**Product:** a lidded wooden compartment box for serving tea bags at the table

**Who it is for**
- Cafés, guest houses and homes that offer several teas at once. Guests should see the choice, take a bag and close the box again.

**What it holds**
- Four sorts of wrapped tea bag, lying flat. Bags measure up to 70 x 80 mm; ten of a sort make a stack about 30 mm thick.
- One separate space for sugar sticks and teaspoons up to 130 mm long.
- Up to 1 kg in all. Wrapped goods only, so no airtight seal is needed.

**Size and mass**
- Closed, with everything that sticks out: at most 300 x 210 x 70 mm.
- Empty: at most 450 g.

**Use**
- The lid stays attached. It stays open by itself, at no more than 115° from closed, and the empty box must not fall over when left like that.
- With the box held, the open lid takes a 10 N backward push at the middle of its edge.
- The closed lid is secured. Its front may lift no more than 1 mm, and one finger releases it with at most 5 N.
- People will pick up the full box by its closed lid.
- No sharp points inside the compartments.
- Dry indoor rooms.

**Look**
- A dark red-brown wood look on all visible faces, inside and out, and no pale edges.

**Making and price**
- 2,000 a year, in lots of a few hundred.
- A middle-priced product.
- Made by a small box workshop. Apart from simple jigs made in the shop, there is no money for tooling that serves only this product. Assembly is by hand at a bench.

The designer's answer:

**What the brief comes down to**

- Space: four cells of at least 70 x 80 mm and a bay at least 130 mm long, inside 300 x 210 mm with all fittings counted.
- Worst load: 10 N on the edge of the open lid, 157 mm from its axis, or 1,570 N mm.
- Carrying load: the full box weighs about 1.4 kg, so 14 N if the closure takes it all.

**Design decisions**

1. **Two cells on each side of a centre bay.** Five spaces in a row need four widths of 71 mm. With a bay of only 30 mm, three-millimetre dividers and 5 mm walls, that is 336 mm, which is too long. The same 30 mm bay across the front of a two-by-two block makes the walls 188 mm deep, and the stop and latch add about 31 mm, which takes it past 210 mm. With the bay in the middle, the walls enclose 250 x 155 mm outside. Each cell is 83.5 x 71 mm and the bay is 67 x 145 mm. The dividers are 37 mm high, above a 30 mm stack.

2. **Faced MDF, in two thicknesses.** Solid wood would need surface finishing, and the narrow webs beside the corner slots would run across its grain and split. MDF bought with wood decor on both faces is finished inside and out. Walls and lid rims are 5 mm: the front and back ones take screws in their faces, and the side ones carry the lid stop. Floor, lid panel and dividers have neither job, so they are 3 mm, which saves mass.

3. **Laser-cut outlines.** A router would be cheaper in this shop, but it leaves pale edges that need staining and round corners in the slots. The laser darkens the edge as it cuts and makes square slots. It needs no tooling of its own, only a drawing. In return, every outline must be a through cut.

4. **Tabs in closed slots.** Shoulders set the spacing, slots hold each wall both ways, and glue stops withdrawal. Slots have 0.25 mm of play.
   - The front and back walls are 255 mm long, so they pass the side walls by 2.5 mm at each end. That leaves a 2.4 mm web outside each corner slot.
   - Floor and lid panel stand out 2 mm from the wall faces for the same reason, leaving 1.9 mm webs.
   - Tabs into these panels are 2.8 mm long, so they never stand proud of 3 mm board.

5. **A tray-shaped lid.** A flat 3 mm lid is too thin for hinge screws, in its face or in its edge. Rims 15 mm high give them a face. A hinge leaf reaches 15 mm from its pin and ends 0.25 mm short of the lid panel's lip.

6. **Two plain butt hinges, 25 x 30 mm.** They sit 70 mm either side of the middle, with their pins in the plane of the rear face. Notches 27 mm long and 1.5 mm deep in both boards clear the 2.8 mm knuckles.

7. **The side rims are the lid stop.** Hinges with a built-in stop would pass the whole moment through their leaves: 1,570 N mm over two 25 x 0.8 mm sections is 294 MPa, too much for soft sheet steel. A cord or stay is one more part, and it gets in the way of the cells. Instead each side rim runs on about 22 mm behind the box as a horn.
   - At 100° the horns land 20.5 mm below the pins, on the ends of the side walls' rear tabs. The side walls take the push lengthways.
   - The horns carry 1,570 / 20.5 = 77 N together. Even if one takes it all, its section at the far end of the corner slot sees about 77 x 24 / 174 = 11 MPa. Standard MDF bears about 23 MPa.
   - The back rim therefore fits between the side rims, with a tab through each.

8. **Short screws, 2 x 5 mm.** Hinge screws enter the board by 4.2 mm and latch screws by 4 mm, so 0.8 and 1 mm of board cover their points.

9. **A bought swing hook latch.** Magnets would need blind pockets and would have to hold 14 N. A hook holds by shape, and its plates screw onto flat faces. The pivot stands 15 mm above the stud, so a pull on the lid runs through the pivot and does not turn the hook. A wave washer under the rivet head keeps the hook where it is left.

**Making**

- Walls and rims: laser, 5 mm faced MDF, slots before the outline, beam width compensated. Twelve blind pilots, 1.4 mm across and 3.8 mm deep, are drilled in a jig.
- Floor, lid panel, dividers: laser, 3 mm faced MDF. Dividers are symmetrical and fit either way round.
- Bought: two hinges, the latch in two riveted halves, four countersunk and eight pan-head screws.
- Glue: melamine adhesive, which grips the decor as well as the cut edges, so nothing needs scuffing.

**Assembly**

1. Wipe off soot and try the joints dry.
2. Glue the side walls into the back wall, then add the front wall.
3. Glue this frame into the floor and compare its diagonals. Add the long dividers, then the short ones.
4. Slide the side rims over the back rim's tabs. Add the front rim, then the lid panel.
5. Screw the hinges to the back rim, then to the back wall, at low torque.
6. Screw on the hook half, then the catch half.
7. Check swing, latch and screw points. Air the box and pack it.

**Check against the brief**

| Target | Verdict |
|---|---|
| Bags 70 x 80 mm, 30 mm stack | Met: cells 83.5 x 71 mm, dividers 37 mm high. Only 1 mm is spare across the bag, so bags are picked from the top |
| Spoons 130 mm long | Met: 145 mm |
| 300 x 210 x 70 mm closed | Met: 255 x about 186 x 59.5 mm, over horns and latch |
| 450 g empty | To be confirmed: about 400 g (505 cm³ of board at 0.75 g/cm³, plus fittings), but thin board can be denser, and 0.85 g/cm³ uses up the limit. The sheet supplier's density must settle it |
| 1 kg of contents | Met: all of it in the bay bends the floor to 0.4 MPa, against about 23 MPa for standard MDF |
| Stays open, at most 115° | Met: 100°, held by the lid's weight |
| Empty box stays up when open | Met: about 250 g acts 79 mm inside the floor's rear edge, against 150 g acting 24 mm outside it |
| 10 N on the open lid | To be tested: each back-wall screw is pulled with 87 x 15 / 8 / 4 = 41 N, against an estimated hold of 85 N. The leaves see about 140 MPa, which is the lowest yield of their steel, so the supplier must confirm a higher one before release, or hinges with thicker leaves be chosen |
| Front lifts at most 1 mm | Met: 0.55 mm (0.4 in the hook's throat, 0.15 at its eye) |
| Release at most 5 N | To be tested: about 35 N mm of drag at a 24 mm lever is 1.5 N |
| Picked up by the lid | Met: 14 N pulls each latch screw with about 7 N, against some 80 N, scaled from the hinge screws' estimated hold |
| No sharp points inside | Met: 0.8 mm of board covers the deepest screw |
| Dark surfaces and edges | Met: decor faces, laser-darkened edges |
| Dry indoor rooms | Met: standard MDF is made for dry conditions |
| 2,000 a year, no special tooling | Met: common sheet, a shop-made drilling jig and stock fittings |
| Middle price | Not costed; laser time is the main concern and must be measured and priced first |

**Trade-offs accepted**

- A nudge of about 0.8 N on the open lid's edge tips an empty box that nobody holds.
- About 20 N on the open lid is expected to bend the hinge leaves and strip their screws.
- The horns take room behind the box, and the back rim's tabs show 2.5 mm proud at the rear corners.
- A slit of up to 0.5 mm stays open along the rear and sides of the closed lid, with a larger spot at each end of each hinge, so the box keeps out most dust but is not tight.
- The thin webs beside the slots need care until they are glued.

design.py (build123d, millimetres) builds the pieces and their assembly, and ends with product, the parts list, where each made piece names the folder of its shop programs. Its other words: bodies: what moves as one, the first standing still; joins: how the copies of a body hold; joints: a tree, each at 0 in the pose drawn; after: joints that move first; holds_by: the pair that keeps a setting, or hand, or load; stops: copies that meet at the end of a range; order: each copy with the way it comes from, and how far; show: about six seconds of the product at work; carries: the load of its use; yearly: how many are made in a year; spec: the ratings, loads, sizes and flows of such a product.

FILE: design.py
"""Five-compartment tea bag box in decor-faced MDF, with a hinged lid and a swing hook latch."""
from math import cos, degrees, radians, sin, tan

from build123d import *


# Base and lid: two trays, each a panel with four walls on it
LENGTH, DEPTH = 250, 155
WALL, BOARD = 5, 3                  # walls and rims; panels and dividers
BASE_H, RIM_H = 38, 15              # walls over the floor, rims under the lid panel
LIP, PANEL_R = 2, 5                 # the panels stand out all round
PROUD, WALL_R = 2.5, 2.5            # the long walls' rounded ends stand past the sides and close the corner slots
BASE_TAB = 11
RIM_TAB = 6
FOOT, FOOT_H = 12, 2.8              # tabs into the panels, short enough for thin board
FOOT_PITCH, LONG_PITCH = 80, 140    # across and along the box
PLAY = 0.25                         # glue room round a tab
DIVIDER_X, DIVIDER_H = 35, 37
INSIDE = DEPTH - 2 * WALL
CELL = LENGTH / 2 - WALL - DIVIDER_X - BOARD / 2
CELL_X = DIVIDER_X + BOARD / 2 + CELL / 2
TOP = BOARD + BASE_H

# Screws: self-tapping, 2 x 5; pan heads on the hinges, countersunk ones on the latch
SCREW_D, SCREW_L, SCREW_HEAD_D, SCREW_HEAD_H = 2, 5, 3.8, 1.7
SCREW_TIP_D, SCREW_TIP_L, SCREW_HOLE, SCREW_LEAD = 0.4, 1.6, 2.4, 0.9
SUNK = (SCREW_HEAD_D - SCREW_D) / 2
RECESS_L, RECESS_W, RECESS_H = 2, 0.5, 0.8
PILOT_D, PILOT_DEPTH, DRILL_POINT = 1.4, 3.8, 118

# Bought butt hinges, 25 x 30, on the outer rear faces
GAP = 0.5                           # between lid and base at the hinge line
HINGE_X, HINGE_L, KNUCKLE_D, KNUCKLES = 70, 25, 2.8, 4
LEAF_W, LEAF_T, PIN_D = 15, 0.8, 1.2
LEAF_PITCH, LEAF_HOLE_AT, LEAF_R = 16, 7, 2
HINGE_PLAY = 0.1
RELIEF_L, RELIEF_H = 27, 1.5        # notches for the knuckles

# Lid stop: each side rim runs on behind the hinges as a horn, whose toe lands on the side wall's rear tab
OPEN = 100
SHUT = OPEN + degrees(GAP / DEPTH)
HORN_L, HORN_TIP, HORN_R = 23, 6, 2.5               # length from the hinge pins, width and rounding of the tip

# Bought swing hook latch with 27 mm plates, sold as a riveted hook half and a catch half
STRIP, HOOK_T, BEND_R = 1, 1.2, 1
PLATE_L, PLATE_W, PLATE_PITCH = 27, 8.5, 21
LATCH_DROP = 7.5                    # from the rim to the middle of each plate
REACH = 2 * LATCH_DROP              # pivot to stud
ARCH_H, ARCH_FLAT, ARCH_ANGLE = 3.8, 6.2, 45
PARKED = 90
OVER_THE_TOP = 227                  # from parked until the hook's back meets the stud
EYE_R, EYE_HOLE = 4, 3.3
BACK_FROM, BELLY_X, FINGER_W = 60, 3, 5.8           # the hook's curve
THROAT, THROAT_ANGLE, MOUTH_R = 3.8, 12, 4
HOOK_R = 1
TIP_D, TIP_AT, TIP_L = 7.5, 2, 5.5
TIP_SWEEP, TIP_BEND = 30, 25                        # the tip is bent out for a finger
RIVET_HEAD_D, RIVET_HEAD_H, HEAD_EDGE = 7, 1.3, 0.3
SHOULDER_D, WASHER_GAP = 3, 0.5                     # between hook and rivet head
WASHER_D, WASHER_BORE = 7, 3.2
WASHER_T, WASHER_FREE = 0.2, 0.75                   # presses with 20 to 40 N: 1 to 2 N at the hook's tip
STUD_HEAD_D, STUD_HEAD_H, COLLAR_D, NECK_D = 6, 2.2, 5, 3
HOOK_PLAY = 0.6                                     # each side of the hook
TAIL_D, TAIL_HOLE = 2, 2.1
PEEN_D, PEEN_H = 3.3, 0.6

ON_EDGE = (Align.CENTER, Align.MIN)
UPRIGHT = (Align.CENTER, Align.CENTER, Align.MIN)
LATCH_SCREWS = [-PLATE_PITCH / 2, PLATE_PITCH / 2]
HINGE_SCREWS = [x + s * LEAF_PITCH / 2 for x in (-HINGE_X, HINGE_X) for s in (-1, 1)]


def polar(radius, angle):
    return Vector(radius * cos(radians(angle)), radius * sin(radians(angle)))


def latch_pilots(height):
    return [(x, height - LATCH_DROP) for x in LATCH_SCREWS]


def hinge_pilots(height):
    return [(x, height + GAP / 2 - LEAF_HOLE_AT) for x in HINGE_SCREWS]


def feet(pitch):
    with BuildSketch() as tabs, GridLocations(pitch, 0, 2, 1):
        Rectangle(FOOT, 2 * FOOT_H)
    return tabs.sketch


def slotted_strip(height, tab):
    with BuildSketch() as strip:
        RectangleRounded(LENGTH + 2 * PROUD, height, WALL_R, align=ON_EDGE)
        with Locations((0, height / 2)), GridLocations(LENGTH - WALL, 0, 2, 1):
            Rectangle(WALL + PLAY, tab + PLAY, mode=Mode.SUBTRACT)
    return strip.sketch


def long_wall(strip, height, pilots, hinged=False):
    """A strip with two tabs for its panel and blind pilot holes in its outer face."""
    with BuildPart() as wall:
        with BuildSketch():
            add([strip, feet(LONG_PITCH)])
            if hinged:
                with Locations((-HINGE_X, height), (HINGE_X, height)):
                    Rectangle(RELIEF_L, 2 * RELIEF_H, mode=Mode.SUBTRACT)
        extrude(amount=WALL)
        with Locations(Plane.XY.offset(WALL)), Locations(*pilots):
            Hole(PILOT_D / 2, PILOT_DEPTH)
        point = PILOT_D / 2 / tan(radians(DRILL_POINT / 2))
        with Locations(Plane.XY.offset(WALL - PILOT_DEPTH - point)), Locations(*pilots):
            Cone(0, PILOT_D / 2, point, align=UPRIGHT, mode=Mode.SUBTRACT)
    return wall.part


def end_wall(height, tab):
    """A strip with a tab at each end and two tabs for its panel."""
    with BuildPart() as wall:
        with BuildSketch():
            Rectangle(INSIDE, height, align=ON_EDGE)
            with Locations((0, height / 2)):
                Rectangle(DEPTH, tab)
            add(feet(FOOT_PITCH))
        extrude(amount=WALL)
    return wall.part


def make_front_wall():
    return long_wall(slotted_strip(BASE_H, BASE_TAB), BASE_H, latch_pilots(BASE_H))


def make_back_wall():
    return long_wall(slotted_strip(BASE_H, BASE_TAB), BASE_H, hinge_pilots(BASE_H), hinged=True)


def make_side_wall():
    return end_wall(BASE_H, BASE_TAB)


def make_front_rim():
    return long_wall(slotted_strip(RIM_H, RIM_TAB), RIM_H, latch_pilots(RIM_H))


def make_back_rim():
    with BuildSketch() as strip:                            # lies between the side rims, with a tab through each
        Rectangle(LENGTH - 2 * WALL, RIM_H, align=ON_EDGE)
        with Locations((0, RIM_H / 2)):
            RectangleRounded(LENGTH + 2 * PROUD, RIM_TAB, WALL_R)
    return long_wall(strip.sketch, RIM_H, hinge_pilots(RIM_H), hinged=True)


def make_side_rim():
    toe = Vector(DEPTH / 2, RIM_H + GAP / 2) + polar(HORN_L, 90 - OPEN)
    with BuildPart() as rim:
        add(end_wall(RIM_H, RIM_TAB))
        with BuildSketch() as horn:
            Polygon((INSIDE / 2, 0), (DEPTH / 2 + LIP, 0), toe + polar(HORN_TIP, -OPEN), toe,
                    (DEPTH / 2, RIM_H), (INSIDE / 2, RIM_H), align=None)
            fillet(horn.vertices().sort_by(Axis.X)[-2:], HORN_R)
        extrude(amount=WALL)
        with BuildSketch(), Locations(((DEPTH - WALL) / 2, RIM_H / 2)):
            Rectangle(WALL + PLAY, RIM_TAB + PLAY)
        extrude(amount=WALL, mode=Mode.SUBTRACT)
    return rim.part


def make_lid_panel():
    with BuildPart() as panel:
        with BuildSketch():
            RectangleRounded(LENGTH + 2 * LIP, DEPTH + 2 * LIP, PANEL_R)
            with GridLocations(LENGTH - WALL, FOOT_PITCH, 2, 2):    # slots for the walls' tabs
                Rectangle(WALL + PLAY, FOOT + PLAY, mode=Mode.SUBTRACT)
            with GridLocations(LONG_PITCH, DEPTH - WALL, 2, 2):
                Rectangle(FOOT + PLAY, WALL + PLAY, mode=Mode.SUBTRACT)
        extrude(amount=BOARD)
    return panel.part


def make_floor():
    with BuildPart() as floor:
        add(make_lid_panel())
        with BuildSketch():                                 # slots for the dividers
            with GridLocations(2 * DIVIDER_X, FOOT_PITCH, 2, 2):
                Rectangle(BOARD + PLAY, FOOT + PLAY)
            with Locations((-CELL_X, 0), (CELL_X, 0)), GridLocations(CELL / 2, 0, 2, 1):
                Rectangle(FOOT + PLAY, BOARD + PLAY)
        extrude(amount=BOARD, mode=Mode.SUBTRACT)
    return floor.part


def divider(length, pitch):
    with BuildPart() as strip:
        with BuildSketch():
            Rectangle(length - PLAY, DIVIDER_H, align=ON_EDGE)
            add(feet(pitch))
        extrude(amount=BOARD)
    return strip.part


def make_long_divider():
    return divider(INSIDE, FOOT_PITCH)


def make_short_divider():
    return divider(CELL, CELL / 2)


def plate_holes():
    """The middle hole and the two countersunk screw holes of a latch plate."""
    with BuildPart() as holes:
        Cylinder(TAIL_HOLE / 2, ARCH_H, align=UPRIGHT)
        with Locations(*[(x, 0) for x in LATCH_SCREWS]):
            Cylinder(SCREW_HOLE / 2, STRIP, align=UPRIGHT)
            Cone(SCREW_HEAD_D / 2 - STRIP, SCREW_HEAD_D / 2, STRIP, align=UPRIGHT)
    return holes.part


def make_catch_plate():
    with BuildPart() as plate:
        with BuildSketch():
            SlotOverall(PLATE_L, PLATE_W)
        extrude(amount=STRIP)
        add(plate_holes(), mode=Mode.SUBTRACT)
        with Locations(Rotation(180, 0, 0)):                # takes the stud's peened tail
            CounterSinkHole(TAIL_HOLE / 2, PEEN_D / 2, counter_sink_angle=90)
    return plate.part


def make_hook_plate():
    """A strip with an arch that lifts the hook to the stud's neck."""
    mid_r, rise = BEND_R + STRIP / 2, ARCH_H - STRIP
    crown = ARCH_FLAT / 2 + mid_r * tan(radians(ARCH_ANGLE / 2))
    foot = crown + rise / tan(radians(ARCH_ANGLE))
    half = [(crown, STRIP / 2 + rise), (foot, STRIP / 2), (PLATE_L / 2, STRIP / 2)]
    with BuildPart() as plate:
        with BuildSketch(Plane.XZ):
            with BuildLine():
                FilletPolyline(*[(-x, z) for x, z in half[::-1]], *half, radius=mid_r)
                offset(amount=STRIP / 2)
            make_face()
        extrude(amount=PLATE_W, both=True)
        with BuildSketch():
            SlotOverall(PLATE_L, PLATE_W)
        extrude(amount=ARCH_H, mode=Mode.INTERSECT)
        add(plate_holes(), mode=Mode.SUBTRACT)
    return plate.part


# The hook hangs along -y from its pivot; its finger leaves the throat as a lead-in
MOUTH = polar(REACH + THROAT / 2, -90 - THROAT_ANGLE)
ALONG, ACROSS = polar(1, 180 + TIP_SWEEP), polar(FINGER_W, 270 + TIP_SWEEP)
TIP_ROOT = Plane(MOUTH + ALONG * TIP_AT + ACROSS / 2, x_dir=ALONG, z_dir=(0, 0, 1))


def hook_blank():
    stud = Vector(0, -REACH)
    nose, seat = stud + polar(THROAT / 2, 60), stud + polar(THROAT / 2, -90)
    back, chin, root = polar(EYE_R, BACK_FROM), polar(EYE_R, -90), MOUTH + ALONG * TIP_AT
    with BuildSketch() as blank:
        with BuildLine():
            ThreePointArc(chin, (-EYE_R, 0), back)
            TangentArc(back, MOUTH + ACROSS, tangent=polar(1, BACK_FROM - 90))
            Polyline(MOUTH + ACROSS, root + ACROSS, root, MOUTH)
            RadiusArc(MOUTH, seat, -(REACH + THROAT / 2))
            ThreePointArc(seat, stud + (THROAT / 2, 0), nose)
            ThreePointArc(nose, (BELLY_X, (nose.Y + chin.Y) / 2), chin)
        make_face()
        for corner, radius in (MOUTH, MOUTH_R), (MOUTH + ACROSS, MOUTH_R), (chin, MOUTH_R), (nose, HOOK_R):
            fillet(blank.vertices().sort_by_distance(corner)[0], radius)
        Circle(EYE_HOLE / 2, mode=Mode.SUBTRACT)
    return blank.sketch


def tip_blank():
    with BuildSketch() as blank:
        Rectangle(TIP_L, FINGER_W, align=(Align.MIN, Align.CENTER))
        with Locations((TIP_L, 0)):
            Circle(TIP_D / 2)
        fillet(blank.vertices().group_by(Axis.X)[1], HOOK_R)
    return blank.sketch


def make_hook():
    bend = Axis(TIP_ROOT.origin + (0, 0, HOOK_T + BEND_R), -TIP_ROOT.y_dir)
    with BuildPart() as hook:
        extrude(hook_blank(), amount=HOOK_T, dir=(0, 0, 1))
        end = hook.faces().sort_by_distance(TIP_ROOT.origin + (0, 0, HOOK_T / 2))[0]
        revolve(end, bend, TIP_BEND)
        extrude((TIP_ROOT * tip_blank()).rotate(bend, TIP_BEND), amount=HOOK_T)
    return hook.part


# Rivet and stud, from the plate's face up: (diameter, height) of each step, then of the domed head
RIVET = [(SHOULDER_D, HOOK_T + WASHER_GAP)], (RIVET_HEAD_D, RIVET_HEAD_H)
STUD = [(COLLAR_D, ARCH_H - STRIP - HOOK_PLAY), (NECK_D, HOOK_T + 2 * HOOK_PLAY)], (STUD_HEAD_D, STUD_HEAD_H)


def headed_pin(steps, head, tail):
    """A pin that stands on z = 0; tail is its outline below, from the axis up."""
    points, z = [*tail, (TAIL_D / 2, 0)], 0
    for d, height in [*steps, (head[0], HEAD_EDGE)]:
        points += [(d / 2, z), (d / 2, z + height)]
        z += height
    with BuildPart() as pin:
        with BuildSketch(Plane.XZ):
            with BuildLine():
                crown = (0, z - HEAD_EDGE + head[1])
                Polyline(crown, *points)
                TangentArc(crown, points[-1], tangent=(1, 0))
            make_face()
        revolve(axis=Axis.Z)
    return pin.part


def make_pivot_rivet():
    under = -STRIP - PEEN_H
    return headed_pin(*RIVET, [(0, under), (PEEN_D / 2, under), (PEEN_D / 2, -STRIP), (TAIL_D / 2, -STRIP)])


def make_catch_stud():
    return headed_pin(*STUD, [(0, -STRIP), (PEEN_D / 2, -STRIP), (TAIL_D / 2, (PEEN_D - TAIL_D) / 2 - STRIP)])


def make_wave_washer():
    """A thin bowed ring at its free height; between rivet head and hook it is squeezed to WASHER_GAP."""
    bow = WASHER_FREE - WASHER_T
    radius = (WASHER_D ** 2 / 4 + bow ** 2) / (2 * bow)
    with BuildPart() as washer:
        Cylinder(WASHER_D / 2, 4 * WASHER_FREE)
        Hole(WASHER_BORE / 2)
        with BuildSketch(Plane.XZ), Locations((0, bow - radius)):
            Circle(radius + WASHER_T)
            Circle(radius, mode=Mode.SUBTRACT)
        extrude(amount=WASHER_D, both=True, mode=Mode.INTERSECT)
    return washer.part


def hinge_leaf(pinned):
    """Half of a bought butt hinge."""
    # Curled knuckles are drawn closed, and the pin as part of the base leaf
    pitch, r = HINGE_L / KNUCKLES, KNUCKLE_D / 2
    with BuildPart() as leaf:
        with BuildSketch(*[Plane.YZ.offset(pitch * (i + 0.5) - HINGE_L / 2) for i in range(0, KNUCKLES, 2)]):
            Circle(r)
            Rectangle(LEAF_T, KNUCKLE_D, align=(Align.MIN, Align.MAX))
            if not pinned:
                Circle((PIN_D + HINGE_PLAY) / 2, mode=Mode.SUBTRACT)
        extrude(amount=(pitch - HINGE_PLAY) / 2, both=True)
        with BuildSketch(Plane.XZ) as plate:
            with Locations((0, -LEAF_W)):
                Rectangle(HINGE_L, LEAF_W - r - HINGE_PLAY, align=ON_EDGE)
            fillet(plate.vertices().group_by(Axis.Y)[0], LEAF_R)
            with Locations((0, -LEAF_HOLE_AT)), GridLocations(LEAF_PITCH, 0, 2, 1):
                Circle(SCREW_HOLE / 2, mode=Mode.SUBTRACT)
        extrude(amount=-LEAF_T)
        if pinned:
            Cylinder(PIN_D / 2, HINGE_L - HINGE_PLAY, rotation=(0, 90, 0))
    return leaf.part


def make_hinge_base_leaf():
    return hinge_leaf(pinned=True)


def make_hinge_lid_leaf():
    return hinge_leaf(pinned=False)


def screw(head, edge_r=0):
    """head is the outline of the head, from the shank to its top edge."""
    top = head[-1][1]
    with BuildPart() as part:
        with BuildSketch(Plane.XZ) as section:
            Polygon((0, -SCREW_L), (SCREW_TIP_D / 2, -SCREW_L), (SCREW_D / 2, SCREW_TIP_L - SCREW_L), *head, (0, top), align=None)
            if edge_r:
                fillet(section.vertices().sort_by_distance(head[-1])[0], edge_r)
        revolve(axis=Axis.Z)
        with BuildSketch(Plane.XY.offset(top)), PolarLocations(0, 2, angular_range=180):
            Rectangle(RECESS_L, RECESS_W)
        extrude(amount=-RECESS_H, mode=Mode.SUBTRACT)
    return part.part


def make_hinge_screw():
    return screw([(SCREW_D / 2, 0), (SCREW_HEAD_D / 2, 0), (SCREW_HEAD_D / 2, SCREW_HEAD_H)], SCREW_HEAD_H / 2)


def make_latch_screw():
    return screw([(SCREW_D / 2, -SUNK), (SCREW_HEAD_D / 2, 0)])


# Places in a tray, whose panel lies on z = 0; the lid is such a tray turned over and swung open
FRONT = Location((0, -INSIDE / 2, BOARD), (90, 0, 0))
BACK = Location((0, INSIDE / 2, BOARD), (90, 180, 0))
SIDES = [Location((x, 0, BOARD), (90, 90, 0)) for x in (-LENGTH / 2, LENGTH / 2 - WALL)]
HINGE = Location((0, DEPTH / 2, TOP + GAP / 2))
SWUNG = HINGE * Rotation(-OPEN, 0, 0) * Rotation(0, 180, 0)
LID = SWUNG * Location((0, -DEPTH / 2, -GAP / 2 - RIM_H - BOARD))
CATCH = FRONT * Location((0, BASE_H - LATCH_DROP, WALL))
HASP = LID * FRONT * Location((0, RIM_H - LATCH_DROP, WALL), (0, 0, 180))
PIVOT = HASP * Location((0, 0, ARCH_H))

if __name__ == "__main__":
    side_wall, side_rim = make_side_wall(), make_side_rim()
    latch_screw, hinge_screw = make_latch_screw(), make_hinge_screw()
    long_divider, short_divider = make_long_divider(), make_short_divider()
    base_leaf, lid_leaf = make_hinge_base_leaf(), make_hinge_lid_leaf()
    assembly = Compound(children=[
        Location() * make_floor(),  # Floor-1
        FRONT * make_front_wall(),  # Front wall-1
        BACK * make_back_wall(),  # Back wall-1
        *[place * side_wall for place in SIDES],  # Side wall
        *[Location((x - BOARD / 2, 0, BOARD), (90, 90, 0)) * long_divider for x in (-DIVIDER_X, DIVIDER_X)],  # Long divider
        *[Location((x, BOARD / 2, BOARD), (90, 0, 0)) * short_divider for x in (-CELL_X, CELL_X)],  # Short divider
        LID * make_lid_panel(),  # Lid panel-1
        LID * FRONT * make_front_rim(),  # Front rim-1
        LID * BACK * make_back_rim(),  # Back rim-1
        *[LID * place * side_rim for place in SIDES],  # Side rim
        *[HINGE * Location((x, 0, 0)) * base_leaf for x in (-HINGE_X, HINGE_X)],  # Hinge base leaf
        *[SWUNG * Location((-x, 0, 0)) * lid_leaf for x in (-HINGE_X, HINGE_X)],  # Hinge lid leaf
        CATCH * make_catch_plate(),  # Catch plate-1
        CATCH * Location((0, 0, STRIP)) * make_catch_stud(),  # Catch stud-1
        HASP * make_hook_plate(),  # Hook plate-1
        PIVOT * Rotation(0, 0, PARKED) * make_hook(),  # Hook-1
        PIVOT * Location((0, 0, HOOK_T + WASHER_GAP - WASHER_FREE)) * make_wave_washer(),  # Wave washer-1
        PIVOT * make_pivot_rivet(),  # Pivot rivet-1
        *[plate * Location((x, 0, STRIP)) * latch_screw for plate in (CATCH, HASP) for x in LATCH_SCREWS],  # Latch screw
        *[leaf * Location((x, LEAF_T, -LEAF_HOLE_AT), (-90, 0, 0)) * hinge_screw for leaf in (HINGE, SWUNG) for x in HINGE_SCREWS],  # Hinge screw
    ])


def copies(name, *numbers):
    return [f"{name}-{n}" for n in numbers]


def put(names, way, travel=20):
    return {"put": names, "from": way, "travel": travel}


def fitting(name, material="steel DC01", **more):
    return {"bought": name, "material": material, "finish": BRONZE, **more}


WOOD = "mahogany"                   # decor paper on both faces of the bought board, dark cut edges
BRONZE = "#5c5034 brass"            # the fittings come plated in antique brass and lacquered
UP, TO_FRONT, TO_BACK = [0, 0, 1], [0, -1, 0], [0, 1, 0]
LID_TOP, LID_FRONT, LID_BACK = [[0, *tuple(polar(1, angle - OPEN))[:2]] for angle in (90, 180, 0)]
SIDE_WALLS, SIDE_RIMS = copies("Side wall", 1, 2), copies("Side rim", 1, 2)
LONG, SHORT = copies("Long divider", 1, 2), copies("Short divider", 1, 2)
BUTT_HINGE = f"butt hinge {HINGE_L} x {2 * LEAF_W}"
HOOK_HALF, CATCH_HALF = [f"swing hook latch {PLATE_L} mm, {half} half" for half in ("hook", "catch")]
ROD = "cold-heading steel C10C"
LATCHED = -PARKED - degrees((THROAT - NECK_D) / 2 / REACH)

product = {
    "name": "Five-compartment tea bag box",
    "yearly": 2000,
    "pieces": {
        **{name: {"folder": name.lower().replace(" ", "_"), "material": "MDF", "finish": WOOD} for name in (
            "Floor", "Front wall", "Back wall", "Side wall", "Long divider", "Short divider",
            "Lid panel", "Front rim", "Back rim", "Side rim")},
        "Catch plate": fitting(CATCH_HALF),
        "Catch stud": fitting(CATCH_HALF, ROD),
        "Hook plate": fitting(HOOK_HALF),
        "Hook": fitting(HOOK_HALF),
        "Pivot rivet": fitting(HOOK_HALF, ROD),
        "Wave washer": fitting(HOOK_HALF, "spring steel", flexible=True),
        "Hinge base leaf": fitting(BUTT_HINGE),
        "Hinge lid leaf": fitting(BUTT_HINGE),
        "Latch screw": fitting(f"countersunk self-tapping screw {SCREW_D} x {SCREW_L}", ROD, threads=[
            {"male": True, "d": SCREW_D, "pitch": -SCREW_LEAD, "from": [0, 0, -SUNK], "to": [0, 0, -SCREW_L]}]),
        "Hinge screw": {"bought": f"TAPPING {SCREW_D}x{SCREW_L}", "finish": BRONZE},
    },
    "bodies": {
        "base": ["Floor-1"],
        "lid": ["Lid panel-1", "Front rim-1", "Back rim-1", *SIDE_RIMS, "Hook plate-1", "Pivot rivet-1", "Wave washer-1",
                *copies("Hinge lid leaf", 1, 2), *copies("Latch screw", 3, 4), *copies("Hinge screw", 5, 6, 7, 8)],
        "hook": ["Hook-1"],
    },
    "joins": [                      # melamine adhesive, which grips both the decor and the cut edges
        *[[piece, "Floor-1", "glue"] for piece in ["Front wall-1", "Back wall-1", *SIDE_WALLS, *LONG, *SHORT]],
        *[[piece, wall, "glue"] for piece in SIDE_WALLS + LONG for wall in ("Front wall-1", "Back wall-1")],
        *[[short, wall, "glue"] for walls in (SIDE_WALLS, LONG) for short, wall in zip(SHORT, walls)],
        *[[piece, "Lid panel-1", "glue"] for piece in ["Front rim-1", "Back rim-1", *SIDE_RIMS]],
        *[[piece, rim, "glue"] for piece in SIDE_RIMS for rim in ("Front rim-1", "Back rim-1")],
        ["Catch stud-1", "Catch plate-1", "stake"],
        ["Pivot rivet-1", "Hook plate-1", "stake"],
    ],

    "joints": [
        {"name": "lid", "type": "hinge", "on": "base", "moves": "lid", "at": list(HINGE.position),
         "axis": [1, 0, 0], "range": [0, SHUT]},
        # The stud ends the hook's swing only while the lid is shut; with the lid open it turns all round
        {"name": "hook", "type": "hinge", "on": "lid", "moves": "hook", "at": list(PIVOT.position),
         "axis": LID_FRONT, "range": [LATCHED, OVER_THE_TOP], "after": {"lid": SHUT}, "holds_by": ["Wave washer-1", "Hook-1"]},
    ],
    "stops": [
        # Both horns land together; the lid's weight keeps them there
        {"joint": "lid", "at": 0, "between": ["Side rim-1", "Side wall-2"]},
        {"joint": "lid", "at": SHUT, "between": ["Front rim-1", "Front wall-1"]},
        {"joint": "hook", "at": LATCHED, "between": ["Hook-1", "Catch stud-1"]},
        {"joint": "hook", "at": OVER_THE_TOP, "between": ["Hook-1", "Catch stud-1"]},
    ],
    "order": [
        {"put": ["Floor-1"]},
        {"group": "walls", "steps": [{"put": ["Back wall-1"]}, put(SIDE_WALLS, TO_FRONT), put(["Front wall-1"], TO_FRONT)]},
        put(["@walls"], UP), put(LONG, UP, 50), put(SHORT, UP, 50),
        {"group": "lid", "steps": [
            {"put": ["Back rim-1"]}, put(["Side rim-1"], [1, 0, 0]), put(["Side rim-2"], [-1, 0, 0]),
            put(["Front rim-1"], LID_FRONT), put(["Lid panel-1"], LID_TOP),
            put(["Hinge base leaf-1", "Hinge lid leaf-1"], LID_BACK),
            put(["Hinge base leaf-2", "Hinge lid leaf-2"], LID_BACK),
            put(copies("Hinge screw", 5, 6, 7, 8), LID_BACK, 5)]},
        put(["@lid"], TO_BACK), put(copies("Hinge screw", 1, 2, 3, 4), TO_BACK, 5),
        put(["Hook plate-1", "Hook-1", "Wave washer-1", "Pivot rivet-1"], LID_FRONT), put(copies("Latch screw", 3, 4), LID_FRONT),
        put(["Catch plate-1", "Catch stud-1"], TO_FRONT), put(copies("Latch screw", 1, 2), TO_FRONT),
    ],
    "show": [
        {"move": {"lid": SHUT}, "seconds": 1.8}, {"move": {"hook": LATCHED}, "seconds": 1.2},
        {"move": {"hook": 0}, "seconds": 1.2}, {"move": {"lid": 0}, "seconds": 1.8},
    ],
    "carries": [{"on": ["Floor-1"], "newtons": 10}],
    "spec": {"size": [LENGTH + 2 * PROUD, None, None], "grams": 400, "loads": [{"joint": "lid", "newtons": 10}]},
}
